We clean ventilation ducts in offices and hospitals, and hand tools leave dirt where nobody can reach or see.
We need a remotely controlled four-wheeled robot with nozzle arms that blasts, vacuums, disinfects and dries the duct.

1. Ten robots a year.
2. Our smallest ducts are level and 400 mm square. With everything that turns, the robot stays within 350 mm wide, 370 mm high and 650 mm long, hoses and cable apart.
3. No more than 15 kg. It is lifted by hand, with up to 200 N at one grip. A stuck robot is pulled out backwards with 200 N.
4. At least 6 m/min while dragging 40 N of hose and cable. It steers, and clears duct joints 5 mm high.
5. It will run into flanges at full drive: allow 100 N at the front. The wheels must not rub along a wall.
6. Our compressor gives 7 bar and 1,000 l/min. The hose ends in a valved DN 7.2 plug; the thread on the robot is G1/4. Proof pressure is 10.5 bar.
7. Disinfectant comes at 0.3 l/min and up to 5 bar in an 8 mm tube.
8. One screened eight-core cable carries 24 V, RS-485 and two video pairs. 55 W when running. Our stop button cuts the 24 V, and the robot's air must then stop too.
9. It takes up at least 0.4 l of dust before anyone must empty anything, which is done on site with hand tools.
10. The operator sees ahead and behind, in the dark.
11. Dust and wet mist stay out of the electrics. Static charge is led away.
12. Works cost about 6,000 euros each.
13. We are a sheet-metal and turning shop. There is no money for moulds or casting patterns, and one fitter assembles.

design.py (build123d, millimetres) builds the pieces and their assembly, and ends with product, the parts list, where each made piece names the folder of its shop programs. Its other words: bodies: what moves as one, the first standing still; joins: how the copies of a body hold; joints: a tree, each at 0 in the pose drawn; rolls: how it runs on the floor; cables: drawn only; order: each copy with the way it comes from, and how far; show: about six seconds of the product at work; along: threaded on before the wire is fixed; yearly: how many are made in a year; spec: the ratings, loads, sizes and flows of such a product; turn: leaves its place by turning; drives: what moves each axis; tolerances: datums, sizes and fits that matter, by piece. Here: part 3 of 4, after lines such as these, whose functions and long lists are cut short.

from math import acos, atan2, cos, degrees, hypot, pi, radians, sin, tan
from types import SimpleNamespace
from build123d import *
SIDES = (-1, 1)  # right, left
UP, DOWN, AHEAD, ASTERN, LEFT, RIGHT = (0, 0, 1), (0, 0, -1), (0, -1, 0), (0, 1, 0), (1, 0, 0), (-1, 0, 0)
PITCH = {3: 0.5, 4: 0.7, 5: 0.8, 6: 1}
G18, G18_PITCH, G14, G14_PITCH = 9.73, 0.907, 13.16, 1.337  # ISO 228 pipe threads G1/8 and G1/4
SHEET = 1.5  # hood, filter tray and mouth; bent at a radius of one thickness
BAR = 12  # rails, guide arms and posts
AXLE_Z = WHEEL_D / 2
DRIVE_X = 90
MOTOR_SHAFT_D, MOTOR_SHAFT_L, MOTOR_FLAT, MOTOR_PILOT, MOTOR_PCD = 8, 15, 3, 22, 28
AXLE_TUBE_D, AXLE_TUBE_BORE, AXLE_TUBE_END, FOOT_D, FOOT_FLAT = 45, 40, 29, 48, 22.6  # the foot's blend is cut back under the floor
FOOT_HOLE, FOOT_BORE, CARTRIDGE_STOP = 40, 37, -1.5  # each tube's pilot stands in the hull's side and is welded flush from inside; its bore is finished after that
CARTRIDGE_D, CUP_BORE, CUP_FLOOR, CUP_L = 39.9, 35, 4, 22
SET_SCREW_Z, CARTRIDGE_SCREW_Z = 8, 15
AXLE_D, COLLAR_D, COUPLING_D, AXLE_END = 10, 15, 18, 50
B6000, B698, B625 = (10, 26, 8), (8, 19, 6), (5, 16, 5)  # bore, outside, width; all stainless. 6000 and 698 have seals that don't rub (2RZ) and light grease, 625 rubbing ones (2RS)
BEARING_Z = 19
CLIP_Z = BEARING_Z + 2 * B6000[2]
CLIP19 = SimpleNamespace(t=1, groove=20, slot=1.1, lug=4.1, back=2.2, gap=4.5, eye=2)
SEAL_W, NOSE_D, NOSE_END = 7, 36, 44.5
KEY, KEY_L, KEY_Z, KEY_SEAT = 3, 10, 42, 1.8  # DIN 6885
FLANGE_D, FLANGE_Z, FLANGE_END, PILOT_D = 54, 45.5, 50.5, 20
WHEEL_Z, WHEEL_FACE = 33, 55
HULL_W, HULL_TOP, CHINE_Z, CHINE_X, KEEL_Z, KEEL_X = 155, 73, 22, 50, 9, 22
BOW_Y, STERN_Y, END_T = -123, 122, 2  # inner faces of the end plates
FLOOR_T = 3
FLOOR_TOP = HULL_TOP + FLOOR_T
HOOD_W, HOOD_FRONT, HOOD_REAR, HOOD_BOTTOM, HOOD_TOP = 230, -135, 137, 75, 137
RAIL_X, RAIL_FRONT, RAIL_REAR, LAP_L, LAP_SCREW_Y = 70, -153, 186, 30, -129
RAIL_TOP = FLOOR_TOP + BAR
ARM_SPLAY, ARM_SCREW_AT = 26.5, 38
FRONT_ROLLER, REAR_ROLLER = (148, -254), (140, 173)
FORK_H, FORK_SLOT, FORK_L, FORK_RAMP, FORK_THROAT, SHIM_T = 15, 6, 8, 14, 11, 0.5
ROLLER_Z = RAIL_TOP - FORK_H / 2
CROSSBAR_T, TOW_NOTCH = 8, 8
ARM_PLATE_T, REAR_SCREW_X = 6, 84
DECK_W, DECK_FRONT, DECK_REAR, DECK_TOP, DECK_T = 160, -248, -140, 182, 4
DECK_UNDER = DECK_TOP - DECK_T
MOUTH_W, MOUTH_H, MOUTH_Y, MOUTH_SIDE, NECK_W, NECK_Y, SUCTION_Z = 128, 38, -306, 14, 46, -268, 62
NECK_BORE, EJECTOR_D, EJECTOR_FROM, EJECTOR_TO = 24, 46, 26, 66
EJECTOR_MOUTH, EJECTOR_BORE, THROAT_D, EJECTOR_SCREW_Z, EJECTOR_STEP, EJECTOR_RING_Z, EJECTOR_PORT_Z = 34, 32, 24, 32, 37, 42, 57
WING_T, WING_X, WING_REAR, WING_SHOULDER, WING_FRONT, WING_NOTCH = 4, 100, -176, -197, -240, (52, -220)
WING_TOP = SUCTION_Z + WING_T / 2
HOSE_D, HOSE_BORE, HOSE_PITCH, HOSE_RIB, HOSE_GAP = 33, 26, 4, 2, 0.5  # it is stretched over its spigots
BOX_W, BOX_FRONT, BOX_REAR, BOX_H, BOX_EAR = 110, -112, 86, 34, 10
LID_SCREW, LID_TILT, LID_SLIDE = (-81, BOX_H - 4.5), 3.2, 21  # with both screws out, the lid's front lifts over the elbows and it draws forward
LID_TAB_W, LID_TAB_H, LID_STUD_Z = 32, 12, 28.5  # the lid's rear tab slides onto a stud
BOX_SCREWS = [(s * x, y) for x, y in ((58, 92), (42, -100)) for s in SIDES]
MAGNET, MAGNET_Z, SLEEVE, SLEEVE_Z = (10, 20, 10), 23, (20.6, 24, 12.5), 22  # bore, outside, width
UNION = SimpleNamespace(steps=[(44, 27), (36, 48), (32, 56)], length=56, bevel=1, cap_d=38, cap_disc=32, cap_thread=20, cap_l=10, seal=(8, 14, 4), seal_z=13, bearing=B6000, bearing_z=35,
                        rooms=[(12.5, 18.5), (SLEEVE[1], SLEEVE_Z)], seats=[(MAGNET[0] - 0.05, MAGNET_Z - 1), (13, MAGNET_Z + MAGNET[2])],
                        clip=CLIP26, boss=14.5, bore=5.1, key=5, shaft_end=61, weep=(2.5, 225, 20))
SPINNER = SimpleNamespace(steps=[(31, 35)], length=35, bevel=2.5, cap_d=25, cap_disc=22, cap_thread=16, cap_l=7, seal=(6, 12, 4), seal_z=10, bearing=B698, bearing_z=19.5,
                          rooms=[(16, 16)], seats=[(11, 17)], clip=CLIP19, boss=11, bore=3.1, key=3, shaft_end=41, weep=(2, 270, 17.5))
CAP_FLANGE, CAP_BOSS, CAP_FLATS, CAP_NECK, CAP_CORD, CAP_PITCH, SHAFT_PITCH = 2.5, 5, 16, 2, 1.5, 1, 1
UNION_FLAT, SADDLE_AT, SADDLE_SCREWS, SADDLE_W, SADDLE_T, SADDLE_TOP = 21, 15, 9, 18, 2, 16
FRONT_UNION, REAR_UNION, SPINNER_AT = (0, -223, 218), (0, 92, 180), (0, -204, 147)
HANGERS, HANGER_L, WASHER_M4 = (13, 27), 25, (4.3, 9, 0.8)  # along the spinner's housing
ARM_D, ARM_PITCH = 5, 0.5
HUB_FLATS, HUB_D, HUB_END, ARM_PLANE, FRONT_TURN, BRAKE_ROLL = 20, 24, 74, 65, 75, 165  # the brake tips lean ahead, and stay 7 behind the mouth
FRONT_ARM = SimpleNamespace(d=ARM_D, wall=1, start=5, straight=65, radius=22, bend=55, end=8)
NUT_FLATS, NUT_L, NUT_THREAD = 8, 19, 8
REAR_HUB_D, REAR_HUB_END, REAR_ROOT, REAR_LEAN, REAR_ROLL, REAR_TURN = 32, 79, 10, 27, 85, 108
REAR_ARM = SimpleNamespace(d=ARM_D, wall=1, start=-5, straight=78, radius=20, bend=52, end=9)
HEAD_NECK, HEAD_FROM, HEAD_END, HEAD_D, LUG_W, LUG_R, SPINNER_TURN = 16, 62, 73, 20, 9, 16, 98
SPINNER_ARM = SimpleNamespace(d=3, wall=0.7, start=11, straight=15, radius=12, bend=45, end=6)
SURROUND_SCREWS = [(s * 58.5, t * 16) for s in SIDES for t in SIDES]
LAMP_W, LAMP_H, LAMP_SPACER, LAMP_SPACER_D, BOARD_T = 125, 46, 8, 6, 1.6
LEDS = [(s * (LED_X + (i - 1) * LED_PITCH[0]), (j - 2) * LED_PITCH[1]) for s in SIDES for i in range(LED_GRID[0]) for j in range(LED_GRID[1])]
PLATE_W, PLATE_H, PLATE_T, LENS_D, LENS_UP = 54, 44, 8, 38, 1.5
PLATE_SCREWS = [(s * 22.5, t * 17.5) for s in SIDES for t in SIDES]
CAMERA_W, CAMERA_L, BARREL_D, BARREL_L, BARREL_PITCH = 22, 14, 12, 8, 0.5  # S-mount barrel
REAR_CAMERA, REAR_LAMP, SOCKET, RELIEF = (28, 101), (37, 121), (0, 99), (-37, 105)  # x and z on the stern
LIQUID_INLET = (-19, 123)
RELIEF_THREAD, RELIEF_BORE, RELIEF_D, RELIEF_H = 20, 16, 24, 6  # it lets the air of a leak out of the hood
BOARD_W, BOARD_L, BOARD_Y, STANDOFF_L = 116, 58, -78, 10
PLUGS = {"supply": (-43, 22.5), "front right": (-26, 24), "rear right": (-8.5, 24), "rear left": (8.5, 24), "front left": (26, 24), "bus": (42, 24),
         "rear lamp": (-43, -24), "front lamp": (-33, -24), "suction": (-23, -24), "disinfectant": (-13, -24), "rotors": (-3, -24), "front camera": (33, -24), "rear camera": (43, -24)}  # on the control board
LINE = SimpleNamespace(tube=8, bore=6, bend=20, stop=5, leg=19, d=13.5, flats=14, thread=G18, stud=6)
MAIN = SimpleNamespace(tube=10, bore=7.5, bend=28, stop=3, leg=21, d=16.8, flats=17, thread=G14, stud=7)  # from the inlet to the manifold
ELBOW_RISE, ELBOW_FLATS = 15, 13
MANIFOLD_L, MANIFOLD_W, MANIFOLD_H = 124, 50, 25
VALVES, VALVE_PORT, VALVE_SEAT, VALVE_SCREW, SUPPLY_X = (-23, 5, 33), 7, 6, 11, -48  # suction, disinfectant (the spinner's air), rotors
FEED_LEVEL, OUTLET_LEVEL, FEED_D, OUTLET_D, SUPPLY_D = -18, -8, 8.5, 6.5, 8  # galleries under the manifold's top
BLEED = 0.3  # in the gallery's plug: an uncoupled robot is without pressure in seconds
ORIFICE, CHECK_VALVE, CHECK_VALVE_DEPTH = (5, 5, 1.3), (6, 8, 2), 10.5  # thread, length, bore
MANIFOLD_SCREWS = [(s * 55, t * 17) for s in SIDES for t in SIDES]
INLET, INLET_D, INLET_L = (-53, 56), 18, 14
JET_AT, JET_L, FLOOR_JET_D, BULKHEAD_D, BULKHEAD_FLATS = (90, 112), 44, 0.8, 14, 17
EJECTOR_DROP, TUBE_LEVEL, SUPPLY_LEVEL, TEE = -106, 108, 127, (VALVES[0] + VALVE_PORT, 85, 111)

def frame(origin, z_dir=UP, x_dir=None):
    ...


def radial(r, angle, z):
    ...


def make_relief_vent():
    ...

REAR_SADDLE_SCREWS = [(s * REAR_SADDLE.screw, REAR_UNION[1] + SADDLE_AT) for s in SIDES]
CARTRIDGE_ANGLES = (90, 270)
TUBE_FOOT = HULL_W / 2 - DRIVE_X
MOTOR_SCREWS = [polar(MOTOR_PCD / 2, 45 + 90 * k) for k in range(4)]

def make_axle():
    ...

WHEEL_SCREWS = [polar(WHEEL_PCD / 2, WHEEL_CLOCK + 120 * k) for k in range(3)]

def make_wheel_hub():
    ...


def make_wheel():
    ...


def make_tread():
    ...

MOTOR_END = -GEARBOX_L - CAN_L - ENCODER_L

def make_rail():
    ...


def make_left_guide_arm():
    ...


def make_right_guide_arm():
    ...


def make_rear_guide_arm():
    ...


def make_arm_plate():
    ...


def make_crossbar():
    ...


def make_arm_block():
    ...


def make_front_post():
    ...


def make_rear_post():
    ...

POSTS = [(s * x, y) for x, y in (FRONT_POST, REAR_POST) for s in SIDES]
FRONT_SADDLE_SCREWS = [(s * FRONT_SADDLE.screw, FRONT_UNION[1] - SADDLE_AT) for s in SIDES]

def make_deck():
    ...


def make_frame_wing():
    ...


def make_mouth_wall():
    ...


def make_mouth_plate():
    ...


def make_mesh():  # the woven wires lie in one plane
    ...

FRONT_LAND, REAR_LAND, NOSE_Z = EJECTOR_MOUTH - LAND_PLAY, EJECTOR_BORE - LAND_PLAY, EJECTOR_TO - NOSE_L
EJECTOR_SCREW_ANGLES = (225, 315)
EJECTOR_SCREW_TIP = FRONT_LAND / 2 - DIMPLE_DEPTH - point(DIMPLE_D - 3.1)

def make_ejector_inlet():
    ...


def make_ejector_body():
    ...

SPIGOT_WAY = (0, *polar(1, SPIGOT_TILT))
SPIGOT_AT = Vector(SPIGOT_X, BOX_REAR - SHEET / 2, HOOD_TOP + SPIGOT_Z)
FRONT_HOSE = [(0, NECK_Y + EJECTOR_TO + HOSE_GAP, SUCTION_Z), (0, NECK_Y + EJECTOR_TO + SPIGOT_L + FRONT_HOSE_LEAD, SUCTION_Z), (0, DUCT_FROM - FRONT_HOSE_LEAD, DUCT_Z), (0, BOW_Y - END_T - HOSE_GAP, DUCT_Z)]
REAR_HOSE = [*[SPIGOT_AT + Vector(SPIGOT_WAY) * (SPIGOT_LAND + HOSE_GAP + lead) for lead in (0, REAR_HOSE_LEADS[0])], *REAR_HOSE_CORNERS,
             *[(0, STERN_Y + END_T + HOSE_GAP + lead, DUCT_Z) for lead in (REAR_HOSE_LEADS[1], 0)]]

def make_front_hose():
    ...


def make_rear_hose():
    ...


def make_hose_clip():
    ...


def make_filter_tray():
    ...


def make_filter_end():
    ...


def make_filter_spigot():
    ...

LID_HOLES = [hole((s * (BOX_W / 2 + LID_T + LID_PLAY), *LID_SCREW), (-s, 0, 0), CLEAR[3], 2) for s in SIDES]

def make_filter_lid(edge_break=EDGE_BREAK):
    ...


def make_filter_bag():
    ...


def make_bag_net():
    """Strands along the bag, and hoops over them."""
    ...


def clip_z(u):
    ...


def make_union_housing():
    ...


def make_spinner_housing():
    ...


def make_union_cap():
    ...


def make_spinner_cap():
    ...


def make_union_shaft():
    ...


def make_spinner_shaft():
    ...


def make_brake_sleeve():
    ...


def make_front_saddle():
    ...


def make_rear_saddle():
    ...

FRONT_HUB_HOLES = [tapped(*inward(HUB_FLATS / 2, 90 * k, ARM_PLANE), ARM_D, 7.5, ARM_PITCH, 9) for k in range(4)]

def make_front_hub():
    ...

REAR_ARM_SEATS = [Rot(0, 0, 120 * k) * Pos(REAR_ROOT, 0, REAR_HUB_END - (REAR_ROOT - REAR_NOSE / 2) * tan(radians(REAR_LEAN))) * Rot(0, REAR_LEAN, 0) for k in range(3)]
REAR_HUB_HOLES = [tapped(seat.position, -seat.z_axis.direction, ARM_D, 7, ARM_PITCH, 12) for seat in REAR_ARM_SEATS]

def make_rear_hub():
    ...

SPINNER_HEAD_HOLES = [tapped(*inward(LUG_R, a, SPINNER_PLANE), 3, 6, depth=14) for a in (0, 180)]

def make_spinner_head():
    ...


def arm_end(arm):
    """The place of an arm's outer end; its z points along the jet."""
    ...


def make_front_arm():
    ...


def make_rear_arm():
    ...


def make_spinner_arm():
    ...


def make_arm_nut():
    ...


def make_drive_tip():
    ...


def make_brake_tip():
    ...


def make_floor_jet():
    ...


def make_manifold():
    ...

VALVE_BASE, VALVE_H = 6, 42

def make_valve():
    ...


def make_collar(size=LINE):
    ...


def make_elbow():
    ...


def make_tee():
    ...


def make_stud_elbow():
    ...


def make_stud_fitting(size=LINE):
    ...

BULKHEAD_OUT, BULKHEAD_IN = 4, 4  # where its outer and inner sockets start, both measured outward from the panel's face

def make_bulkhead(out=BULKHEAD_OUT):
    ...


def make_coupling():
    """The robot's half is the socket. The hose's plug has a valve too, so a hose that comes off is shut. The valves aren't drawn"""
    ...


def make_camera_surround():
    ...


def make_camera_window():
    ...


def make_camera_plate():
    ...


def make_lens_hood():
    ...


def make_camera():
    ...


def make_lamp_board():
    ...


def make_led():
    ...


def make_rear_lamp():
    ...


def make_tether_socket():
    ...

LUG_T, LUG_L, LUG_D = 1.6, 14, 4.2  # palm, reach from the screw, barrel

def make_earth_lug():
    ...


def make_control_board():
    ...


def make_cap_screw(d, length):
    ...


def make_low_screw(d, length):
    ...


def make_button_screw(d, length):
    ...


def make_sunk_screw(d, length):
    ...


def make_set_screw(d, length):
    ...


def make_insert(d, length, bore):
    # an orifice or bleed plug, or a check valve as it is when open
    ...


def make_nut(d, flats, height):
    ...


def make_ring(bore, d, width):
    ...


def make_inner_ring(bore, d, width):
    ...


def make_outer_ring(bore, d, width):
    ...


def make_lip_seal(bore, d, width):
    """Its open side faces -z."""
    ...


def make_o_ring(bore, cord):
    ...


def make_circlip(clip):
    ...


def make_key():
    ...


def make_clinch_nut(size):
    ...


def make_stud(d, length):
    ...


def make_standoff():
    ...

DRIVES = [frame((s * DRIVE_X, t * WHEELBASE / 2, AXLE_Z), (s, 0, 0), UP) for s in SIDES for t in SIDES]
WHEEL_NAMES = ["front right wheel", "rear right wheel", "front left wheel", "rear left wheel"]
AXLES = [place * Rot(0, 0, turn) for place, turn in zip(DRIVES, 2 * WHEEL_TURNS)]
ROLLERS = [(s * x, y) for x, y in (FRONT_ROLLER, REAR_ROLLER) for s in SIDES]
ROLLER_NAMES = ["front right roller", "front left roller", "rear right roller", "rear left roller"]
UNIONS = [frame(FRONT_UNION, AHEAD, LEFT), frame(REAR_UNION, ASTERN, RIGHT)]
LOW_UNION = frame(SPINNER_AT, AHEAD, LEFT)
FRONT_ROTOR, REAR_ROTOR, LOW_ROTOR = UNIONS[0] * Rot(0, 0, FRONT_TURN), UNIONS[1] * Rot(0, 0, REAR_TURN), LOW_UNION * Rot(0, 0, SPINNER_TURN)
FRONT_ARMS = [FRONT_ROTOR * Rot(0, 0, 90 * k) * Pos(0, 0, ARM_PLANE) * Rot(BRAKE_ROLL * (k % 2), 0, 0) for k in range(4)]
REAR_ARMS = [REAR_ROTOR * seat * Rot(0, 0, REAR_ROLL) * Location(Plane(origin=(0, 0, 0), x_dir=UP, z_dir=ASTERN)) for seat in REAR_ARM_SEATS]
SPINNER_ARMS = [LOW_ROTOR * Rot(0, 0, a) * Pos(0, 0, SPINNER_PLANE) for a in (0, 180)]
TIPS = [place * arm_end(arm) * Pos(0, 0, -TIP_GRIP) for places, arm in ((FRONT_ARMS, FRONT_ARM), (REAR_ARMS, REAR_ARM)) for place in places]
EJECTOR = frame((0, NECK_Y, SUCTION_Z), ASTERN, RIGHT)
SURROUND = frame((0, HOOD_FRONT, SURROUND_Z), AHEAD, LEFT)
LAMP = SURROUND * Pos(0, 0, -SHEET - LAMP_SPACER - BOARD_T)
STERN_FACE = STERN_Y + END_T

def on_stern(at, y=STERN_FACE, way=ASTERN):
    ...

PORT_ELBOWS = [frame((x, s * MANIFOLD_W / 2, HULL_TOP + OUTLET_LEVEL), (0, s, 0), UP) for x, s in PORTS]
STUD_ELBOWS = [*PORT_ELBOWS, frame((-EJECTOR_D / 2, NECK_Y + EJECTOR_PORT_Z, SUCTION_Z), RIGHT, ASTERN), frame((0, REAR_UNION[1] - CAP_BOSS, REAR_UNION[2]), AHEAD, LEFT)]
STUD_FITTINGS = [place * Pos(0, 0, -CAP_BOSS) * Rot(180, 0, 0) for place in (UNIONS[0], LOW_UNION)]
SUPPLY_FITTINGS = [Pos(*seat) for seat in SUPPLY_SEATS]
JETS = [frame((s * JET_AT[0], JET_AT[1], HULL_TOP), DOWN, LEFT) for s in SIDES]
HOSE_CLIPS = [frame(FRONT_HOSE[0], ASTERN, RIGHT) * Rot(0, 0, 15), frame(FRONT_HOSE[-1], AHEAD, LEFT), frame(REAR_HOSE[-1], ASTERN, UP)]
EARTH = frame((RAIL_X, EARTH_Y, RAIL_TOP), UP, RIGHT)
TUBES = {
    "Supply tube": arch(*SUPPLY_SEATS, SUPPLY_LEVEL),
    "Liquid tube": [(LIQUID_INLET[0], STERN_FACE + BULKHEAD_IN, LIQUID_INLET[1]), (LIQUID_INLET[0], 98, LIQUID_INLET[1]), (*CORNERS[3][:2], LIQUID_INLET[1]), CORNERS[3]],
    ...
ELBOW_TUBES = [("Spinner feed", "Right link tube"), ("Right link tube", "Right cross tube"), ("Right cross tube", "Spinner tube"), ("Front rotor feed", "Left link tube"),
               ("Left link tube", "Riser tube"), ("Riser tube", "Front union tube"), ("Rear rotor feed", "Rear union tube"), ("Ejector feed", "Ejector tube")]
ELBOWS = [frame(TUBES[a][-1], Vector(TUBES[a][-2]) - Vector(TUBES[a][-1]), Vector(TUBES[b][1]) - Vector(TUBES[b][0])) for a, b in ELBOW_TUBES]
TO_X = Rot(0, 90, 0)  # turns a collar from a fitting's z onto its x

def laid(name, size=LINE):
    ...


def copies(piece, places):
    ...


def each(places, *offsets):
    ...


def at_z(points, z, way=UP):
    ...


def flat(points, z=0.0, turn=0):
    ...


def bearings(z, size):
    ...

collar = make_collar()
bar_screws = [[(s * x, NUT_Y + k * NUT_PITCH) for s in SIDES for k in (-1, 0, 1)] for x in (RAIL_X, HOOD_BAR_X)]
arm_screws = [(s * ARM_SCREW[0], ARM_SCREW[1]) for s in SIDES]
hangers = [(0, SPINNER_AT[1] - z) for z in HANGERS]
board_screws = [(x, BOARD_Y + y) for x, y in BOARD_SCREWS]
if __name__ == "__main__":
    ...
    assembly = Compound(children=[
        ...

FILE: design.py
        *copies(make_lip_seal(COLLAR_D, B6000[1], SEAL_W), each(DRIVES, Pos(0, 0, NOSE_END - SEAL_W))),  # Axle seal
        *copies(make_axle(), AXLES),  # Axle
        *copies(make_set_screw(4, 6), each(AXLES, radial(MOTOR_FLAT + 6, 0, SET_SCREW_Z))),  # Axle set screw
        *copies(make_key(), each(AXLES, frame((AXLE_D / 2 - KEY_SEAT, 0, KEY_Z), LEFT, UP))),  # Key
        *copies(make_wheel_hub(), AXLES),  # Wheel hub
        *copies(make_ring(4.3, 12, 1), each(AXLES, Pos(0, 0, FLANGE_END))),  # Hub washer
        *copies(make_button_screw(4, 10), each(AXLES, Pos(0, 0, FLANGE_END + 1))),  # Hub screw with thread lock
        *copies(make_wheel(), AXLES),  # Wheel
        *copies(make_tread(), each(AXLES, Pos(0, 0, WHEEL_Z))),  # Tread
        *copies(make_sunk_screw(4, 10), each(AXLES, *flat(WHEEL_SCREWS, WHEEL_FACE))),  # Wheel screw

        *copies(make_rail(), [Pos(s * RAIL_X, 0, FLOOR_TOP) for s in SIDES]),  # Rail
        *copies(make_cap_screw(4, 20), at_z(bar_screws[0], RAIL_TOP)),  # Rail screw
        Pos(0, 0, RAIL_TOP) * make_right_guide_arm(),  # Right guide arm-1
        Pos(0, 0, RAIL_TOP) * make_left_guide_arm(),  # Left guide arm-1
        *copies(make_sunk_screw(4, 10), at_z([(s * RAIL_X, LAP_SCREW_Y) for s in SIDES], RAIL_TOP)),  # Lap screw
        *copies(make_rear_guide_arm(), [frame((0, REAR_ROLLER[1], RAIL_TOP), UP, (s, 0, 0)) for s in SIDES]),  # Rear guide arm
        *copies(make_arm_plate(), [frame((s * (RAIL_X + REAR_SCREW_X) / 2, REAR_ROLLER[1] - 2, FLOOR_TOP - ARM_PLATE_T), UP, (s * (REAR_SCREW_X - RAIL_X), 4, 0)) for s in SIDES]),  # Arm plate
        *copies(make_cap_screw(4, 16), at_z([(s * x, REAR_ROLLER[1] + y) for s in SIDES for x, y in ((RAIL_X, -4), (REAR_SCREW_X, 0))], RAIL_TOP)),  # Rear arm screw
        frame((0, RAIL_REAR, FLOOR_TOP + BAR / 2), ASTERN, RIGHT) * make_crossbar(),  # Crossbar-1
        *copies(make_sunk_screw(4, 16), [on_stern((s * RAIL_X, FLOOR_TOP + BAR / 2), RAIL_REAR + CROSSBAR_T) for s in SIDES]),  # Crossbar screw
        *copies(make_inner_ring(*B625), at_z(ROLLERS, ROLLER_Z - B625[2] / 2)),  # Roller inner ring
        *copies(make_outer_ring(*B625), at_z(ROLLERS, ROLLER_Z - B625[2] / 2)),  # Guide roller
        *copies(make_ring(5.1, 8, SHIM_T), each(at_z(ROLLERS, ROLLER_Z), Pos(0, 0, -FORK_SLOT / 2), Pos(0, 0, B625[2] / 2))),  # Roller shim
        *copies(make_low_screw(5, 16), at_z(ROLLERS, RAIL_TOP)),  # Roller screw

        *copies(make_front_post(), at_z(POSTS[:2], WING_TOP)),  # Front post
        *copies(make_rear_post(), at_z(POSTS[2:], RAIL_TOP)),  # Rear post
        *copies(make_button_screw(4, 12), at_z(POSTS, DECK_TOP) + at_z(POSTS[:2], WING_TOP - WING_T, DOWN)),  # Post screw
        *copies(make_cap_screw(4, 20), at_z(POSTS[2:], FLOOR_TOP, DOWN)),  # Rear post screw
        Pos(0, 0, DECK_UNDER) * make_deck(),  # Deck-1
        *copies(make_arm_block(), [Pos(*p, WING_TOP) * Rot(0, 0, s * ARM_SPLAY) for s, p in zip(SIDES, arm_screws)]),  # Arm block
        *copies(make_button_screw(5, 35), at_z(arm_screws, RAIL_TOP)),  # Wing screw
        *copies(make_nut(5, 8, 4.7), at_z(arm_screws, WING_TOP - WING_T, DOWN)),  # Wing screw nut
        *copies(make_frame_wing(), [Pos(0, 0, SUCTION_Z) * Rot(0, turn, 0) for turn in (180, 0)]),  # Frame wing

        EJECTOR * make_ejector_body(),  # Ejector body-1
        EJECTOR * make_ejector_inlet(),  # Ejector inlet-1
        EJECTOR * Pos(0, 0, EJECTOR_RING_Z) * make_o_ring(28, 2),  # Ejector O-ring-1
        *copies(make_set_screw(4, 8), [EJECTOR * radial(EJECTOR_SCREW_TIP + 8, a, EJECTOR_SCREW_Z) for a in EJECTOR_SCREW_ANGLES]),  # Ejector set screw
        Pos(0, 0, SUCTION_Z) * make_mouth_wall(),  # Mouth wall-1
        *copies(make_mouth_plate(), [Pos(0, 0, SUCTION_Z + z) for z in (-MOUTH_H / 2, MOUTH_H / 2 - SHEET)]),  # Mouth plate
        frame((0, MOUTH_Y, SUCTION_Z), ASTERN, LEFT) * make_mesh(),  # Mesh-1
        Pos(*FRONT_HOSE[0]) * make_front_hose(),  # Front hose-1
        Pos(*REAR_HOSE[0]) * make_rear_hose(),  # Rear hose-1
        *copies(make_hose_clip(), each(HOSE_CLIPS, Pos(0, 0, 1.5 * HOSE_PITCH))),  # Hose clip
        Pos(0, 0, HOOD_TOP) * make_filter_tray(),  # Filter tray-1
        frame((0, BOX_REAR, HOOD_TOP), AHEAD, LEFT) * make_filter_end(),  # Filter end-1
        frame(SPIGOT_AT, SPIGOT_WAY) * make_filter_spigot(),  # Filter spigot-1
        *copies(make_clinch_nut(3), [frame((s * (BOX_W / 2 - SHEET), LID_SCREW[0], HOOD_TOP + LID_SCREW[1]), (-s, 0, 0)) for s in SIDES]),  # Lid nut
        frame((0, BOX_REAR, HOOD_TOP + LID_STUD_Z), AHEAD) * make_stud(3, 6),  # Lid stud-1
        Pos(0, 0, HOOD_TOP) * make_filter_bag(),  # Filter bag-1
        Pos(0, 0, HOOD_TOP) * make_bag_net(),  # Bag net-1
        Pos(0, 0, HOOD_TOP) * make_filter_lid(),  # Filter lid-1
        *copies(make_cap_screw(4, 6), at_z(BOX_SCREWS, HOOD_TOP + SHEET)),  # Tray screw
        *copies(make_button_screw(3, 5), [frame(Vector(h["at"]) + Vector(0, 0, HOOD_TOP), -Vector(h["along"])) for h in LID_HOLES]),  # Lid screw

        Pos(0, FRONT_UNION[1] - SADDLE_AT, DECK_TOP) * make_front_saddle(),  # Front saddle-1
        Pos(0, REAR_UNION[1] + SADDLE_AT, HOOD_TOP) * make_rear_saddle(),  # Rear saddle-1
        *copies(make_button_screw(4, 6), at_z(FRONT_SADDLE_SCREWS, DECK_TOP + SADDLE_T) + at_z(REAR_SADDLE_SCREWS, HOOD_TOP + SADDLE_T)),  # Saddle screw
        *copies(make_button_screw(4, 6), each(UNIONS, *[radial(UNION_FLAT + SADDLE_T, 270, SADDLE_AT + s * SADDLE_SCREWS / 2) for s in SIDES])),  # Union screw
        *copies(make_union_housing(), UNIONS),  # Union housing
        *copies(make_union_cap(), UNIONS),  # Union cap
        *copies(make_o_ring(UNION.cap_thread - 2, CAP_CORD), each(UNIONS, Pos(0, 0, CAP_NECK / 2))),  # Union O-ring
        *copies(make_lip_seal(*UNION.seal), each(UNIONS, Pos(0, 0, UNION.seal_z))),  # Union seal
        *copies(make_brake_sleeve(), each(UNIONS, Pos(0, 0, SLEEVE_Z))),  # Brake sleeve
        *copies(make_ring(*MAGNET), each(UNIONS, Pos(0, 0, MAGNET_Z))),  # Brake magnet
        *copies(make_union_shaft(), UNIONS),  # Union shaft
        FRONT_ROTOR * make_front_hub(),  # Front hub-1
        *copies(make_front_arm(), FRONT_ARMS),  # Front arm
        *copies(make_arm_nut(), each(FRONT_ARMS, frame((HUB_FLATS / 2, 0, 0), LEFT, ASTERN))),  # Arm nut
        REAR_ROTOR * make_rear_hub(),  # Rear hub-1
        REAR_ROTOR * Pos(0, 0, REAR_HUB_END) * make_set_screw(6, 6),  # Hub plug-1
        *copies(make_rear_arm(), REAR_ARMS),  # Rear arm
        *copies(make_nut(ARM_D, 8, 2.5), each([REAR_ROTOR], *REAR_ARM_SEATS)),  # Rear arm nut
        *copies(make_drive_tip(), [TIPS[0], TIPS[2], *TIPS[4:]]),  # Drive tip
        *copies(make_brake_tip(), [TIPS[1], TIPS[3]]),  # Brake tip

        LOW_UNION * make_spinner_housing(),  # Spinner housing-1
        LOW_UNION * make_spinner_cap(),  # Spinner cap-1
        LOW_UNION * Pos(0, 0, CAP_NECK / 2) * make_o_ring(SPINNER.cap_thread - 2, CAP_CORD),  # Spinner O-ring-1
        LOW_UNION * Pos(0, 0, SPINNER.seal_z) * make_lip_seal(*SPINNER.seal),  # Spinner seal-1
        LOW_UNION * make_spinner_shaft(),  # Spinner shaft-1
        *copies(make_inner_ring(*B698), each([LOW_UNION], *bearings(SPINNER.bearing_z, B698))),  # Spinner bearing inner ring
        *copies(make_outer_ring(*B698), each([LOW_UNION], *bearings(SPINNER.bearing_z, B698))),  # Spinner bearing outer ring
        LOW_UNION * Pos(0, 0, clip_z(SPINNER)) * make_circlip(CLIP19),  # Spinner circlip-1
        LOW_ROTOR * make_spinner_head(),  # Spinner head-1
        *copies(make_spinner_arm(), SPINNER_ARMS),  # Spinner arm
        *copies(make_nut(3, 5.5, 2.4), each(SPINNER_ARMS, frame((LUG_R, 0, 0), LEFT, ASTERN))),  # Spinner arm nut
        *copies(make_ring(*WASHER_M4), at_z(hangers, DECK_TOP)),  # Hanger washer
        *copies(make_button_screw(4, HANGER_L), at_z(hangers, DECK_TOP + WASHER_M4[2])),  # Hanger screw
        *copies(make_nut(4, 7, 3.2), at_z(hangers, DECK_UNDER, DOWN) + at_z(hangers, SPINNER_AT[2] + SPINNER.steps[0][0] / 2)),  # Hanger nut

        Pos(0, 0, HULL_TOP) * make_manifold(),  # Manifold-1
        frame((-MANIFOLD_L / 2, 0, HULL_TOP + FEED_LEVEL), RIGHT) * make_insert(G18, 5, BLEED),  # Gallery plug-1
        Pos(VALVES[1] - VALVE_PORT, 0, HULL_TOP - 0.5) * make_insert(*ORIFICE),  # Orifice plug-1
        PORT_ELBOWS[3] * Pos(0, 0, -CHECK_VALVE_DEPTH) * make_insert(*CHECK_VALVE),  # Check valve-1
        *copies(make_button_screw(4, 10), at_z(MANIFOLD_SCREWS, FLOOR_TOP)),  # Manifold screw

        *copies(make_valve(), [Pos(x, 0, HULL_TOP) for x in VALVES]),  # Solenoid valve
        *copies(make_cap_screw(3, 12), at_z([(x, s * VALVE_SCREW) for x in VALVES for s in SIDES], HULL_TOP + VALVE_BASE)),  # Valve screw
        on_stern(INLET, STERN_FACE + INLET_L) * make_coupling(),  # Air coupling-1
        *copies(make_stud_elbow(), STUD_ELBOWS),  # Stud elbow
        *copies(collar, each(STUD_ELBOWS, Pos(0, 0, ELBOW_RISE) * TO_X)),  # Stud elbow collar
        *copies(make_stud_fitting(), STUD_FITTINGS),  # Stud fitting
        *copies(collar, STUD_FITTINGS),  # Stud fitting collar
        *copies(make_stud_fitting(MAIN), SUPPLY_FITTINGS),  # Supply fitting
        *copies(make_collar(MAIN), SUPPLY_FITTINGS),  # Supply fitting collar
        *copies(make_elbow(), ELBOWS),  # Elbow
        *copies(collar, each(ELBOWS, Pos(), TO_X)),  # Elbow collar
        frame(TEE, AHEAD, LEFT) * make_tee(),  # Tee-1
        *copies(collar, each([frame(TEE, AHEAD, LEFT)], Pos(), TO_X.inverse(), TO_X)),  # Tee collar
        *copies(make_bulkhead(), JETS),  # Jet bulkhead
        *copies(collar, each(JETS, Pos(0, 0, BULKHEAD_OUT), frame((0, 0, BULKHEAD_IN), DOWN))),  # Jet bulkhead collar
        on_stern(LIQUID_INLET) * make_bulkhead(-2),  # Liquid bulkhead-1
        *copies(collar, each([on_stern(LIQUID_INLET)], Pos(0, 0, -2), frame((0, 0, BULKHEAD_IN), DOWN))),  # Liquid bulkhead collar
        *copies(make_nut(BULKHEAD_D, BULKHEAD_FLATS, 3), [*each(JETS, frame((0, 0, -FLOOR_T), DOWN, LEFT)), on_stern(LIQUID_INLET, STERN_Y, AHEAD)]),  # Bulkhead nut
        *copies(make_floor_jet(), each(JETS, Pos(0, 0, BULKHEAD_OUT + LINE.stop))),  # Floor jet
        laid("Supply tube", MAIN),  # Supply tube-1
        laid("Liquid tube"),  # Liquid tube-1
        laid("Ejector feed"),  # Ejector feed-1
        laid("Jet feed"),  # Jet feed-1
        laid("Right jet tube"),  # Right jet tube-1
        laid("Left jet tube"),  # Left jet tube-1
        laid("Spinner feed"),  # Spinner feed-1
        laid("Front rotor feed"),  # Front rotor feed-1
        laid("Rear rotor feed"),  # Rear rotor feed-1
        laid("Right link tube"),  # Right link tube-1
        laid("Right cross tube"),  # Right cross tube-1
        laid("Spinner tube"),  # Spinner tube-1
        laid("Left link tube"),  # Left link tube-1
        laid("Riser tube"),  # Riser tube-1
        laid("Front union tube"),  # Front union tube-1
        laid("Rear union tube"),  # Rear union tube-1
        laid("Ejector tube"),  # Ejector tube-1

        SURROUND * make_camera_surround(),  # Camera surround-1
        SURROUND * Pos(0, 0, 0.1) * make_camera_window(),  # Camera window-1
        LAMP * make_lamp_board(),  # Lamp board-1
        *copies(make_led(), each([LAMP], *flat(LEDS, BOARD_T))),  # LED
        *copies(make_ring(3.2, LAMP_SPACER_D, LAMP_SPACER), each([LAMP], *flat(SURROUND_SCREWS, BOARD_T))),  # Lamp spacer
        *copies(make_cap_screw(3, 16), each([LAMP], *flat(SURROUND_SCREWS, 0, 180))),  # Lamp screw
        LAMP * Pos(0, 0, BOARD_T) * make_camera_plate(),  # Camera plate-1
        LAMP * Pos(0, LENS_UP, BOARD_T) * make_lens_hood(),  # Lens hood-1
        *copies(make_button_screw(3, 6), each([LAMP], *flat(PLATE_SCREWS, 0, 180)) + at_z(board_screws, FLOOR_TOP + STANDOFF_L + BOARD_T)),  # Board screw
        *copies(make_camera(), [LAMP * Pos(0, LENS_UP, 0), on_stern(REAR_CAMERA, STERN_Y)]),  # Camera
        on_stern(REAR_CAMERA) * make_ring(BARREL_D, 15, 3),  # Camera ring-1
        on_stern(REAR_LAMP) * make_rear_lamp(),  # Rear lamp-1
        on_stern(REAR_LAMP, STERN_Y, AHEAD) * make_nut(6, 10, 3.2),  # Lamp nut-1
        on_stern(SOCKET) * make_tether_socket(),  # Tether socket-1
        on_stern(SOCKET, STERN_Y, AHEAD) * make_nut(16, 19, 3),  # Socket nut-1
        on_stern(RELIEF) * make_relief_vent(),  # Relief vent-1
        on_stern(RELIEF, STERN_Y, AHEAD) * make_nut(RELIEF_THREAD, 24, 4),  # Vent nut-1
        EARTH * make_earth_lug(),  # Earth lug-1
        EARTH * Pos(0, 0, LUG_T) * make_button_screw(4, 8),  # Earth screw-1
        Pos(0, BOARD_Y, FLOOR_TOP + STANDOFF_L) * make_control_board(),  # Control board-1
        *copies(make_standoff(), at_z(board_screws, FLOOR_TOP)),  # Standoff
    ])


def of(name, *numbers):
    return [f"{name}-{n}" for n in numbers or [1]]


def upto(name, count, first=1):
    return of(name, *range(first, first + count))


def put(names, way=None, travel=30):
    names = [names] if isinstance(names, str) else names
    return {"put": names, "from": [round(v, 5) for v in way], "travel": travel} if way else {"put": names}


def by_path(names, *moves):
    return {"put": [names] if isinstance(names, str) else names, "path": [[round(v, 5) for v in move] for move in moves]}


def threaded(*names):
    return [{"put": [name if name[-1].isdigit() else f"{name}-1"], "in_place": "threaded"} for name in names]


def z_of(place, sign=1):
    return tuple(place.z_axis.direction * sign)


def x_of(place, sign=1):
    return tuple(place.x_axis.direction * sign)


def thread(male, d, pitch, start, end):
    return {"male": male, "d": d, "pitch": pitch, "from": list(start) if hasattr(start, "__iter__") else [0, 0, start], "to": list(end) if hasattr(end, "__iter__") else [0, 0, end]}


def threads_of(holes):
    return [thread(False, h["tap"], h["pitch"], h["at"], Vector(h["at"]) + Vector(h["along"]) * h["tap_depth"]) for h in holes if "tap" in h]


def arm_threads(arm, pitch, root, tip=0):
    end = arm_end(arm)
    return [thread(True, arm.d, pitch, (arm.start, 0, 0), (arm.start + root, 0, 0))] + [thread(True, arm.d, pitch, end.position, (end * Pos(0, 0, -tip)).position)] * bool(tip)


def made(name, material, finish, threads=None):
    return {name: {"folder": name.lower().replace(" ", "_"), "material": material, "finish": finish, **({"threads": threads} if threads else {})}}


def bought(names, what, finish="stainless steel", material=None, grams=None, **more):
    return {name: {"bought": what, "finish": finish, **({"material": material} if material else {}), **({"grams": grams} if grams else {}), **more} for name in names.split(", ")}


def fitting(name, what, grams, threads=()):
    return {**bought(name, what, "nickel", "brass", grams, threads=list(threads)), **bought(f"{name} collar", what, "#e03a1e plastic", "acetal (POM)", 0.4)}


def union_threads(u):
    d = u.bearing[0]
    return SimpleNamespace(housing=[thread(False, u.cap_thread, CAP_PITCH, CAP_NECK, u.cap_l + 1)], cap=[thread(True, u.cap_thread, CAP_PITCH, u.cap_l, CAP_NECK), thread(False, G18, G18_PITCH, -CAP_BOSS, u.cap_l)],
                           shaft=[thread(True, d, SHAFT_PITCH, u.shaft_end, clip_z(u))], hub=[thread(False, d, SHAFT_PITCH, clip_z(u), u.shaft_end + 2)])


def turning_parts(k):
    """All that turns with wheel k."""
    return [*[f"{name}-{k}" for name in ("Gear motor shaft", "Axle", "Axle set screw", "Key", "Wheel hub", "Hub washer", "Hub screw with thread lock", "Wheel", "Tread")], *upto("Wheel screw", 3, 3 * k - 2), *upto("Bearing inner ring", 2, 2 * k - 1)]


def bearing_steps(first, way, name="Bearing"):
    return [put([f"{name} inner ring-{n}", f"{name} outer ring-{n}"], way, 45) for n in (first, first + 1)]


def drive_steps(k):
    out, back, key_way = z_of(DRIVES[k - 1]), z_of(DRIVES[k - 1], -1), x_of(AXLES[k - 1])
    return [{"group": f"drive {k}", "steps": [
        put([f"Gear motor-{k}", f"Gear motor shaft-{k}"]), put(f"Motor cup-{k}", out), put(upto("Motor screw", 4, 4 * k - 3), out),
        {"group": f"axle {k}", "steps": [  # axle and seal are pressed in away from the gearbox, with a sleeve behind the bearings' inner rings
            put(f"Bearing housing-{k}"), put(f"Cartridge O-ring-{k}", out), *bearing_steps(2 * k - 1, out), put(f"Circlip-{k}", out), put(f"Axle-{k}", back, 50),
            by_path(f"Key-{k}", Vector(key_way) * 2.5, Vector(out) * 20), put(f"Axle seal-{k}", out), put(f"Wheel hub-{k}", out), put(f"Hub washer-{k}", out), put(f"Hub screw with thread lock-{k}", out)]},
        put(f"@axle {k}", out), put(f"Axle set screw-{k}", key_way, 20)]},  # last, so that the bearings place the axle and the gearbox takes no thrust
        put(f"@drive {k}", out, 130), *[put(f"{name}-{2 * k - 1 + i}", z_of(DRIVES[k - 1] * radial(1, a, 0)), 15) for i, a in enumerate(CARTRIDGE_ANGLES) for name in ("Sealing ring", "Cartridge screw")]]


def wheel_steps(k):
    out = z_of(DRIVES[k - 1])
    return [{"group": f"wheel {k}", "steps": [put(f"Wheel-{k}"), put(f"Tread-{k}", out)]}, put(f"@wheel {k}", out), put(upto("Wheel screw", 3, 3 * k - 2), out)]


def roller_steps(k):
    out = (SIDES[(k - 1) % 2], 0, 0)
    return [put([f"Roller inner ring-{k}", f"Guide roller-{k}"], out), put(upto("Roller shim", 2, 2 * k - 1), out), put(f"Roller screw-{k}", UP)]


def with_collars(name, k, count=1):
    return [f"{name}-{k}", *upto(f"{name} collar", count, count * (k - 1) + 1)]


def push_elbow(k):
    return put(with_collars("Elbow", k, 2), z_of(ELBOWS[k - 1], -1), LINE.leg)


def push_tube(k):
    """The straight tube that leaves elbow k."""
    return put(f"{ELBOW_TUBES[k - 1][1]}-1", x_of(ELBOWS[k - 1]), LINE.leg)


def union_steps(k):
    out, back = z_of(UNIONS[k - 1]), z_of(UNIONS[k - 1], -1)
    return [put(f"Union housing-{k}"), put(f"Union seal-{k}", back), put(f"Brake sleeve-{k}", out, 45),
            {"group": f"shaft {k}", "steps": [put(f"Union shaft-{k}"), put(f"Brake magnet-{k}", back)]}, put(f"@shaft {k}", out, 50), *bearing_steps(7 + 2 * k, out), put(f"Circlip-{4 + k}", out),
            {"group": f"cap {k}", "steps": [put(f"Union cap-{k}"), put(f"Union O-ring-{k}", out)]}, put(f"@cap {k}", back)]


def arm_steps(k, arm, nut, tip, place):
    """The lock nut goes on the arm, the arm into the hub, and the tip on the arm."""
    return [{"group": f"{arm} {k}", "steps": [put(f"{arm}-{k}"), put(f"{nut}-{k}", x_of(place, -1))]}, put(f"@{arm} {k}", x_of(place), 15), *([put(tip[0], z_of(tip[1]), 15)] if tip else [])]


def hinge(name, place, **more):
    return {"name": name, "type": "hinge", "on": "frame", "moves": name, "at": list(place.position), "axis": list(z_of(place)), **more}


def cable(d, colour, *points):
    """The first and the last point have a direction."""
    return {"d": d, "finish": f"{colour} plastic", "through": [["frame", *([list(p[0]), list(p[1])] if len(p) == 2 else [list(p)])] for p in points]}


def flow(medium, bar, start, end, bore):
    return {"of": medium, "bar": bar, "in": list(start.position), "out": list(end.position), "bore": bore}


def plug(name):
    x, y = PLUGS[name]
    return (x, BOARD_Y + y, FLOOR_TOP + STANDOFF_L + BOARD_T), UP


def over(name, z, dy=0):
    return PLUGS[name][0], BOARD_Y + PLUGS[name][1] + dy, z


GREY, STAINLESS, POLISHED = "#b4b8bf paint", "stainless steel", "polished stainless steel"
DC01, S235, SS304, SS303, AL6061, AL5052 = "steel DC01", "mild steel S235", "stainless steel 304", "stainless steel 303", "aluminium 6061-T6", "aluminium 5052-H32"
DUPLEX = "stainless steel 1.4462"  # 304 would bend under a hand at the deck's front edge
GENERAL = "ISO 2768-mK"
FOAM = "foam"  # closed-cell EPDM, self-adhesive on one face
MOTOR = "planetary gear motor 36 mm, 24 V, 139:1, 22 rpm, 1.6 N m, 0.35 A, with Hall encoder and suppression capacitors"
ROOT_THREAD, TIP_THREAD, SHORT_THREAD = 16, 6, 11
FRONT_TIPS = ["Drive tip-1", "Brake tip-1", "Drive tip-2", "Brake tip-2"]
BIG, SMALL = union_threads(UNION), union_threads(SPINNER)
ROTARY_UNIONS = ("Union", UNION), ("Spinner", SPINNER)
STUD = [thread(True, G18, G18_PITCH, 0, -LINE.stud)]
TUBE_ENDS = {"Supply tube": of("Supply fitting", 1, 2), "Liquid tube": ("Liquid bulkhead-1", "Stud elbow-4"), "Ejector feed": ("Stud elbow-1", "Elbow-8"), "Jet feed": ("Stud elbow-2", "Tee-1"),
             "Right jet tube": ("Tee-1", "Jet bulkhead-1"), "Left jet tube": ("Tee-1", "Jet bulkhead-2"), "Spinner feed": ("Stud elbow-3", "Elbow-1"), "Front rotor feed": ("Stud elbow-5", "Elbow-4"),
             "Rear rotor feed": ("Stud elbow-6", "Elbow-7"), "Right link tube": of("Elbow", 1, 2), "Right cross tube": of("Elbow", 2, 3), "Spinner tube": ("Elbow-3", "Stud fitting-2"),
             "Left link tube": of("Elbow", 4, 5), "Riser tube": of("Elbow", 5, 6), "Front union tube": ("Elbow-6", "Stud fitting-1"),
             "Rear union tube": ("Elbow-7", "Stud elbow-8"), "Ejector tube": ("Elbow-8", "Stud elbow-7")}
AIR_IN = on_stern(INLET, STERN_FACE + INLET_L + 40)
MOTOR_PLUG_X, MOTOR_PLUG_Z = DRIVE_X + MOTOR_END - 3, AXLE_Z + 7
SOCKET_BACK, REAR_CAMERA_BACK, FRONT_CAMERA_BACK = STERN_FACE - 16, STERN_Y - CAMERA_L, LAMP.position.Y + CAMERA_L

product = {
    "name": "Eko Robot four-wheeled duct cleaning robot",
    "yearly": 10,
    "pieces": {
        **made("Hull", S235, GREY), **made("Bow plate", S235, GREY), **made("Stern plate", S235, GREY), **made("Keel tube", SS304, STAINLESS), **made("Inlet pipe", SS304, STAINLESS),
        **made("Axle tube", S235, GREY), **made("Nut bar", S235, GREY), **made("Floor plate", AL5052, "aluminium"), **made("Hood", AL5052, GREY), **made("Hood bar", AL5052, GREY),
        **made("Hood gasket", FOAM, "black rubber"), **made("Front gasket", FOAM, "black rubber"), **made("Tube seal", FOAM, "black rubber"),
        **made("Motor cup", AL6061, "aluminium"), **made("Bearing housing", AL6061, "aluminium"), **made("Axle", SS303, STAINLESS), **made("Wheel hub", SS303, STAINLESS), **made("Wheel", AL6061, "#c2c4c9 paint"),
        **made("Rail", DUPLEX, POLISHED), **made("Right guide arm", DUPLEX, POLISHED), **made("Left guide arm", DUPLEX, POLISHED), **made("Rear guide arm", SS304, POLISHED),
        **made("Arm plate", SS304, POLISHED), **made("Crossbar", SS304, POLISHED), **made("Arm block", SS304, POLISHED), **made("Frame wing", SS304, POLISHED),
        **made("Front post", AL6061, GREY), **made("Rear post", AL6061, GREY), **made("Deck", AL5052, GREY),
        **made("Ejector body", SS304, POLISHED), **made("Ejector inlet", SS304, POLISHED), **made("Mouth wall", SS304, POLISHED), **made("Mouth plate", SS304, POLISHED),
        **made("Filter tray", DC01, GREY), **made("Filter end", DC01, GREY), **made("Filter spigot", SS304, STAINLESS), **made("Filter lid", AL5052, GREY),
        **made("Front saddle", SS304, POLISHED), **made("Rear saddle", SS304, POLISHED),
        **made("Union housing", "stainless steel 430", POLISHED, BIG.housing), **made("Union cap", SS303, POLISHED, BIG.cap), **made("Union shaft", "stainless steel 420", STAINLESS, BIG.shaft),
        **made("Brake sleeve", "copper", "copper"),
        **made("Front hub", SS303, POLISHED, BIG.hub + threads_of(FRONT_HUB_HOLES)), **made("Rear hub", SS303, POLISHED, BIG.hub + threads_of(REAR_HUB_HOLES)),
        **made("Front arm", SS304, POLISHED, arm_threads(FRONT_ARM, ARM_PITCH, ROOT_THREAD, TIP_THREAD)), **made("Rear arm", SS304, POLISHED, arm_threads(REAR_ARM, ARM_PITCH, SHORT_THREAD, TIP_THREAD)),
        **made("Arm nut", SS303, POLISHED, [thread(False, ARM_D, ARM_PITCH, 0, NUT_THREAD)]),
        **made("Drive tip", SS303, POLISHED, [thread(False, ARM_D, ARM_PITCH, 0, TIP_THREAD)]), **made("Brake tip", SS303, POLISHED, [thread(False, ARM_D, ARM_PITCH, 0, TIP_THREAD)]),
        **made("Spinner housing", SS303, POLISHED, SMALL.housing), **made("Spinner cap", SS303, POLISHED, SMALL.cap), **made("Spinner shaft", SS303, STAINLESS, SMALL.shaft),
        **made("Spinner head", "brass C360", "brass", SMALL.hub + threads_of(SPINNER_HEAD_HOLES)), **made("Spinner arm", SS304, POLISHED, arm_threads(SPINNER_ARM, PITCH[3], SHORT_THREAD)),
        **made("Floor jet", SS303, POLISHED), **made("Manifold", AL6061, "aluminium"),
        **made("Camera surround", AL5052, "polished aluminium"), **made("Camera window", "acrylic", "clear"), **made("Camera plate", AL6061, "aluminium"), **made("Lens hood", AL6061, "black anodised aluminium"),
        **made("Lamp board", "FR4", "white plastic"), **made("Control board", "FR4", "green plastic"),

        **bought("Gear motor", MOTOR, "zinc steel", "steel", 285, threads=[thread(False, 3, PITCH[3], (*p, 0), (*p, -7)) for p in MOTOR_SCREWS]), **bought("Gear motor shaft", MOTOR, "steel", "steel C45", 8),
        **bought("Bearing inner ring, Bearing outer ring", "BEARING 6000"), **bought("Spinner bearing inner ring, Spinner bearing outer ring", "BEARING 698"), **bought("Roller inner ring, Guide roller", "BEARING 625"),
        **bought("Circlip", "bore circlip DIN 472 26 x 1.2, stainless", material="stainless spring steel 301", grams=1.4, flexible=True),
        **bought("Spinner circlip", "bore circlip DIN 472 19 x 1, stainless", material="stainless spring steel 301", grams=0.8, flexible=True),
        **bought("Axle seal", "rotary shaft seal 15 x 26 x 7, type AS with dust lip, nbr", "black rubber", "rubber NBR", 5),
        **bought("Union seal", "rotary lip seal 8 x 14 x 4, PTFE lip, 10 bar", "black rubber", "rubber FKM", 1), **bought("Spinner seal", "rotary lip seal 6 x 12 x 4, PTFE lip, 10 bar", "black rubber", "rubber FKM", 0.8),
        **bought("Brake magnet", "neodymium ring magnet 20 x 10 x 10, N42, six poles round its rim, nickel-plated", "nickel", "neodymium", 17.7),
        **bought("Stern gasket", "self-adhesive EPDM foam tape 9 x 3", "black rubber", FOAM, 1.4), **bought("Sealing ring", "sealing ring DIN 7603 A 4 x 8 x 1, aluminium", "aluminium", "aluminium", 0.1),
        **bought("Hood spacer", "aluminium spacer 7 x 4.3 x 2", "aluminium", AL6061, 0.13),
        **bought("Cartridge O-ring", "ORING 36x2", "black rubber", "rubber NBR"), **bought("Ejector O-ring", "ORING 28x2", "black rubber", "rubber NBR"),
        **bought("Union O-ring", "ORING 18x1.5", "black rubber", "rubber FKM"), **bought("Spinner O-ring", "ORING 14x1.5", "black rubber", "rubber FKM"),
        **bought("Tread", "timing belt T5 x 305, 20 wide, turned teeth outward", "black rubber", "rubber CR", 13),
        **bought("Key", "parallel key DIN6885 A 3 x 3 x 10", "steel", "steel C45", 0.7), **bought("Hub washer", "large washer ISO 7093 M4, stainless", material=SS304, grams=0.8),
        **bought("Roller shim", "shim ring DIN 988 5 x 8 x 0.5, stainless", material=SS304, grams=0.1),
        **bought("Hood screw, Hub screw with thread lock, Manifold screw", "ISO7380 M4x10"), **bought("Post screw, Cartridge screw", "ISO7380 M4x12"), **bought("Saddle screw, Union screw", "ISO7380 M4x6"), **bought("Earth screw", "ISO7380 M4x8"),
        **bought("Roller screw", "low head socket screw DIN 7984 M5 x 16, stainless", material=SS304, grams=3, threads=[thread(True, 5, PITCH[5], 0, -16)]),
        **bought("Wing screw", "ISO7380 M5x35"), **bought("Board screw", "ISO7380 M3x6"), **bought("Lid screw", "ISO7380 M3x5"), **bought("Hanger screw", f"ISO7380 M4x{HANGER_L}"), **bought("Hanger washer", "ISO7089 M4"),
        **bought("Motor screw", "ISO4762 M3x10"), **bought("Wheel screw, Lap screw", "ISO10642 M4x10"), **bought("Crossbar screw", "ISO10642 M4x16"),
        **bought("Rail screw, Rear post screw", "ISO4762 M4x20"), **bought("Rear arm screw", "ISO4762 M4x16"), **bought("Tray screw", "ISO4762 M4x6"), **bought("Valve screw", "ISO4762 M3x12"), **bought("Lamp screw", "ISO4762 M3x16"),
        **bought("Axle set screw", "ISO4026 M4x6"), **bought("Ejector set screw", "ISO4026 M4x8"), **bought("Lid nut", "CLINCH M3"), **bought("Lid stud", "STUD M3x6"), **bought("Hub plug", "ISO4026 M6x6", "brass"),
        **bought("Wing screw nut", "ISO4032 M5"), **bought("Spinner arm nut", "ISO4032 M3"), **bought("Hanger nut", "ISO4032 M4"), **bought("Rear arm nut", "ISO4035 M5x0.5"), **bought("Lamp nut", "ISO4035 M6"), **bought("Clinch nut", "CLINCH M4"),
        **bought("Bulkhead nut", "panel nut M14 x 1, 17 across flats", "nickel", "brass", 2.4, threads=[thread(False, BULKHEAD_D, 1, 0, 3)]),
        **bought("Socket nut", "panel nut M16 x 1, 19 across flats", "nickel", "brass", 2.8, threads=[thread(False, 16, 1, 0, 3)]),
        **bought("Vent nut", "lock nut M20 x 1.5, 24 across flats", "black plastic", "PA6", 1, threads=[thread(False, RELIEF_THREAD, 1.5, 0, 4)]),
        **bought("Relief vent", "pressure relief vent M20 x 1.5, opens at 0.03 bar", "black plastic", "PA6", 4, threads=[thread(True, RELIEF_THREAD, 1.5, 0, -9)]),
        **bought("Drain valve", "umbrella valve 15 mm, for a 2 mm wall, opens at 2 mbar", "black rubber", "silicone", 0.2),
        **bought("Earth lug", "bare ring terminal 2.5 mm2, M4", "tin", "copper", 1.2),
        **bought("Camera ring", "lock ring M12 x 0.5 for S-mount lenses", "black anodised aluminium", AL6061, 0.5, threads=[thread(False, BARREL_D, BARREL_PITCH, 0, 3)]),
        **bought("Standoff", "male-female hexagon standoff M3 x 10 + 5, 5.5 across flats, brass", "nickel", "brass", 2, threads=[thread(True, 3, PITCH[3], 0, -5), thread(False, 3, PITCH[3], STANDOFF_L, STANDOFF_L - 7)]),
        **bought("Lamp spacer", "aluminium spacer 6 x 3.2 x 8", "aluminium", AL6061, 0.4),
        **bought("Gallery plug", "taper screw plug R1/8 with a 0.3 bleed orifice", "brass", "brass", 2.5, threads=[thread(True, G18, G18_PITCH, 0, -5)]),
        **bought("Orifice plug", "set-screw orifice M5 x 5, 1.3 bore", "brass", "brass", 0.5, threads=[thread(True, ORIFICE[0], PITCH[5], 0, -ORIFICE[1])]),
        **bought("Check valve", "screw-in check valve M6 x 8, opens at 0.3 bar, FKM seat, 10 bar", material=SS304, grams=1.2, threads=[thread(True, CHECK_VALVE[0], PITCH[6], 0, -CHECK_VALVE[1])]),
        **bought("Mesh", "woven wire mesh, 1 mm wire, 2.5 aperture, cut to size", material=SS304, grams=16),
        **bought("Front hose, Rear hose", "antistatic corrugated suction hose, 26 bore, bends to a radius of 25", "#c3cde0 plastic", "TPE", tube=HOSE_D),
        **bought("Hose clip", "double wire spring hose clip 32", material="stainless spring steel 301", grams=5, flexible=True),
        **bought("Filter bag", "antistatic fleece dust bag, class M, with an elastic collar", "white fabric", "felt", 12),
        **bought("Bag net", "extruded net sleeve, 2 thick, cut to length", "white plastic", "LDPE", 9, flexible=True),
        **bought("Solenoid valve", "solenoid valve 2/2, pilot-operated, 6 mm seat, manifold mount, closed at rest, 24 V 4 W, 10 bar, FKM seals", "black plastic", "brass", 90),
        **bought("Air coupling", "quick coupling socket DN 7.2, G1/4 female, double shut-off, for a valved plug on the hose", "nickel", "brass", 95, threads=[thread(False, G14, G14_PITCH, 0, 11)]),
        **fitting("Stud elbow", "brass push-in swivel elbow, G1/8 stud, 8 mm tube, 10 bar", 23, STUD), **fitting("Stud fitting", "brass push-in connector, G1/8 stud, 8 mm tube, 10 bar", 16, STUD),
        **fitting("Supply fitting", "brass push-in connector, G1/4 stud, 10 mm tube, 10 bar", 28, [thread(True, G14, G14_PITCH, 0, -MAIN.stud)]),
        **fitting("Elbow", "push-in union elbow, 8 mm tube, 10 bar", 21), **fitting("Tee", "push-in union tee, 8 mm tube, 10 bar", 30),
        **fitting("Jet bulkhead", "push-in bulkhead union M14 x 1, long, 8 mm tube, 10 bar", 28, [thread(True, BULKHEAD_D, 1, 0, BULKHEAD_IN - LINE.leg)]),
        **fitting("Liquid bulkhead", "push-in bulkhead union M14 x 1, short, 8 mm tube, 10 bar", 23, [thread(True, BULKHEAD_D, 1, 0, BULKHEAD_IN - LINE.leg)]),
        **bought("Supply tube", "polyurethane tube 10 x 7.5, 10 bar, cut to length", "#e6e6e0 plastic", "TPU", tube=MAIN.tube, flexible=True),
        **bought(", ".join([*TUBES][1:]), "polyurethane tube 8 x 6, 10 bar, cut to length", "#e6e6e0 plastic", "TPU", tube=LINE.tube, flexible=True),
        **bought("LED", "white LED 5 mm, 3.1 V 20 mA", "clear", "epoxy", 0.3),
        **bought("Camera", "colour video camera 22 x 22 with S-mount lens, plug-in leads and twisted-pair output, 12 V 1 W", "black plastic", "aluminium", 20, threads=[thread(True, BARREL_D, BARREL_PITCH, 0, BARREL_L)]),
        **bought("Rear lamp", "cluster lamp of 19 white LEDs, 24 V 1.5 W, M6 stud", "chrome", "PC", 9, threads=[thread(True, 6, PITCH[6], 0, -9)]),
        **bought("Tether socket", "circular panel connector M16, 8 pins and a screen contact, 125 V, 5 A, IP67", "black plastic", "PA6-GF30", 12, threads=[thread(True, 16, 1, 0, -9)]),
    },
    "bodies": {
        "frame": ["Hull-1"],
        **{name: turning_parts(k) for k, name in enumerate(WHEEL_NAMES, 1)},
        **{name: of("Guide roller", k) for k, name in enumerate(ROLLER_NAMES, 1)},
        "front rotor": ["Front hub-1", "Union shaft-1", "Brake magnet-1", *of("Bearing inner ring", 9, 10), *upto("Front arm", 4), *upto("Arm nut", 4), *FRONT_TIPS],
        "rear rotor": ["Rear hub-1", "Union shaft-2", "Brake magnet-2", "Hub plug-1", *of("Bearing inner ring", 11, 12), *upto("Rear arm", 3), *upto("Rear arm nut", 3), *of("Drive tip", 3, 4, 5)],
        "spinner": ["Spinner head-1", "Spinner shaft-1", *upto("Spinner bearing inner ring", 2), *upto("Spinner arm", 2), *upto("Spinner arm nut", 2)],
    },
    "joins": [
        # Screws are set with medium thread lock, other than those of hood, lid and lamp; threads that carry air or liquid, with pipe sealant.
        # The floor's seams, the rails' holes in the stern, the stern's fittings and the camera's surround are bedded in elastic sealant. None of these is drawn
        # TIG seams, with 309L filler where stainless meets mild steel; the nut bars' lie underneath, clear of the floor; the hood's and the tray's own corners are welded too, the mesh is tacked at its wire ends
        *[[name, "Hull-1", "weld"] for name in ("Bow plate-1", "Stern plate-1", *upto("Axle tube", 4), *upto("Nut bar", 2))],
        ["Keel tube-1", "Bow plate-1", "weld"], ["Keel tube-1", "Stern plate-1", "weld"], ["Inlet pipe-1", "Stern plate-1", "weld"], *[[name, "Hood-1", "weld"] for name in upto("Hood bar", 2)],
        *[[name, "Ejector body-1", "weld"] for name in upto("Frame wing", 2)], *[[name, "Mouth wall-1", "weld"] for name in (*upto("Mouth plate", 2), "Ejector inlet-1", "Mesh-1")],
        *[[name, "Ejector inlet-1", "weld"] for name in upto("Mouth plate", 2)], ["Filter end-1", "Filter tray-1", "weld"], ["Filter spigot-1", "Filter end-1", "weld"],
        # the sheet flows into the clinch fasteners' undercuts, which aren't drawn
        *[[name, "Hood-1", "press"] for name in upto("Clinch nut", 6)], *[[name, "Filter tray-1", "press"] for name in upto("Lid nut", 2)], ["Lid stud-1", "Filter end-1", "press"],
        *[[name, "Hood-1", "glue"] for name in ("Front gasket-1", "Stern gasket-1", *upto("Tube seal", 3))], ["Tube seal-4", "Floor plate-1", "glue"], *[[f"Hood gasket-{k}", f"Hood bar-{k}", "glue"] for k in (1, 2)],
        # lip seals are sold oversize, and drawn at their nominal size
        *[[f"Axle seal-{k}", f"Bearing housing-{k}", "press"] for k in range(1, 5)], *[[f"Union seal-{k}", f"Union housing-{k}", "press"] for k in (1, 2)], ["Spinner seal-1", "Spinner housing-1", "press"],
        *[[f"Brake {name}-{k}", f"Union {seat}-{k}", "glue"] for k in (1, 2) for name, seat in (("sleeve", "housing"), ("magnet", "shaft"))], ["Drain valve-1", "Hull-1", "press"],
        *[[f"Tread-{k}", f"Wheel-{k}", "glue"] for k in range(1, 5)], ["Camera window-1", "Camera surround-1", "glue"],
        *[[name, "Lamp board-1", "solder"] for name in upto("LED", len(LEDS))],
        ["Front hose-1", "Ejector body-1", "press"], ["Front hose-1", "Keel tube-1", "press"], ["Rear hose-1", "Keel tube-1", "press"], ["Rear hose-1", "Filter spigot-1", "press"],
        *[[f"Hose clip-{k}", f"{name} hose-1", "clamp"] for k, name in enumerate(("Front", "Front", "Rear"), 1)],
        ["Filter bag-1", "Filter spigot-1", "press"],  # its elastic collar is drawn stretched
        # each fitting's collet bites its tube, and lets go when the collar is pushed
        *[[f"{tube}-1", end, "press"] for tube, ends in TUBE_ENDS.items() for end in ends], *[[f"Floor jet-{k}", f"Jet bulkhead collar-{2 * k - 1}", "press"] for k in (1, 2)],
    ],
    "joints": [
        *[hinge(name, frame(place.position, LEFT)) for name, place in zip(WHEEL_NAMES, DRIVES)],
        *[hinge(name, Pos(*p, ROLLER_Z)) for name, p in zip(ROLLER_NAMES, ROLLERS)],
        # the reaction of their own jets turns the rotors; nothing holds them when the air is off
        hinge("front rotor", UNIONS[0], holds_by="load"), hinge("rear rotor", UNIONS[1], holds_by="load"), hinge("spinner", LOW_UNION, holds_by="load"),
    ],
    "tolerances": {
        "Axle": {"general": GENERAL, "datums": [[COLLAR_D / 2 - 1, 0, BEARING_Z]], "features": [{"at": [0, AXLE_D / 2, BEARING_Z + 8], "size": "js6", "ra": 0.8}]},
        "Bearing housing": {"general": GENERAL, "datums": [[CUP_BORE / 2 + 1, 0, CUP_L]], "features": [{"at": [B6000[1] / 2, 0, BEARING_Z + 8], "size": "H7", "ra": 1.6}]},
        "Wheel hub": {"general": GENERAL, "datums": [[AXLE_D / 2 + 1, 2, CLIP_Z]], "features": [{"at": [0, COLLAR_D / 2, NOSE_END - SEAL_W / 2], "size": "h9", "ra": 0.4}]},
        "Axle tube": {"general": GENERAL, "datums": [[0, FOOT_HOLE / 2 + 2, TUBE_FOOT]], "features": [{"at": [AXLE_TUBE_BORE / 2, 0, CUP_L], "size": "H8", "ra": 1.6}]},
        **{f"{name} housing": {"general": GENERAL, "datums": [[u.bearing[1] / 2 - 0.5, 0, u.bearing_z]],
                               "features": [{"at": [u.bearing[1] / 2, 0, u.bearing_z + u.bearing[2]], "size": "H7", "ra": 1.6}, {"at": [u.seal[1] / 2, 0, u.seal_z + 2], "size": "H8", "ra": 1.6}]} for name, u in ROTARY_UNIONS},
        **{f"{name} shaft": {"general": GENERAL, "datums": [[u.bearing[0] / 2 + 0.7, 0, u.bearing_z]],
                             "features": [{"at": [u.bearing[0] / 2, 0, u.bearing_z + u.bearing[2]], "size": "js6", "ra": 0.8}, {"at": [u.seal[0] / 2, 0, u.seal_z + 2], "size": "h9", "ra": 0.2}]} for name, u in ROTARY_UNIONS},
        "Ejector body": {"general": GENERAL, "datums": [[EJECTOR_D / 2 - 3, 0, EJECTOR_FROM]],
                         "features": [{"at": [0, THROAT_D / 2, EJECTOR_TO], "size": "H8", "ra": 1.6}, {"at": [0, EJECTOR_BORE / 2, EJECTOR_RING_Z], "size": "H9", "ra": 1.6}]},
        "Ejector inlet": {"general": GENERAL, "datums": [[MOUTH_H / 2 - 1.5, 0, EJECTOR_FROM]],
                          "features": [{"at": [0, THROAT_D / 2 - 0.01, NOSE_Z + 2], "size": "h7", "ra": 1.6}, {"at": [0, REAR_LAND / 2, EJECTOR_STEP + 2], "size": "h9"}]},
    },
    "drives": [{"joint": name, "by": [f"Gear motor-{k}", f"Gear motor shaft-{k}"], "rated": 1.6, "peak": 3, "speed": 132} for k, name in enumerate(WHEEL_NAMES, 1)],
    "rolls": {"along": list(AHEAD), "wheels": [[name, f"Tread-{k}"] for k, name in enumerate(WHEEL_NAMES, 1)]},
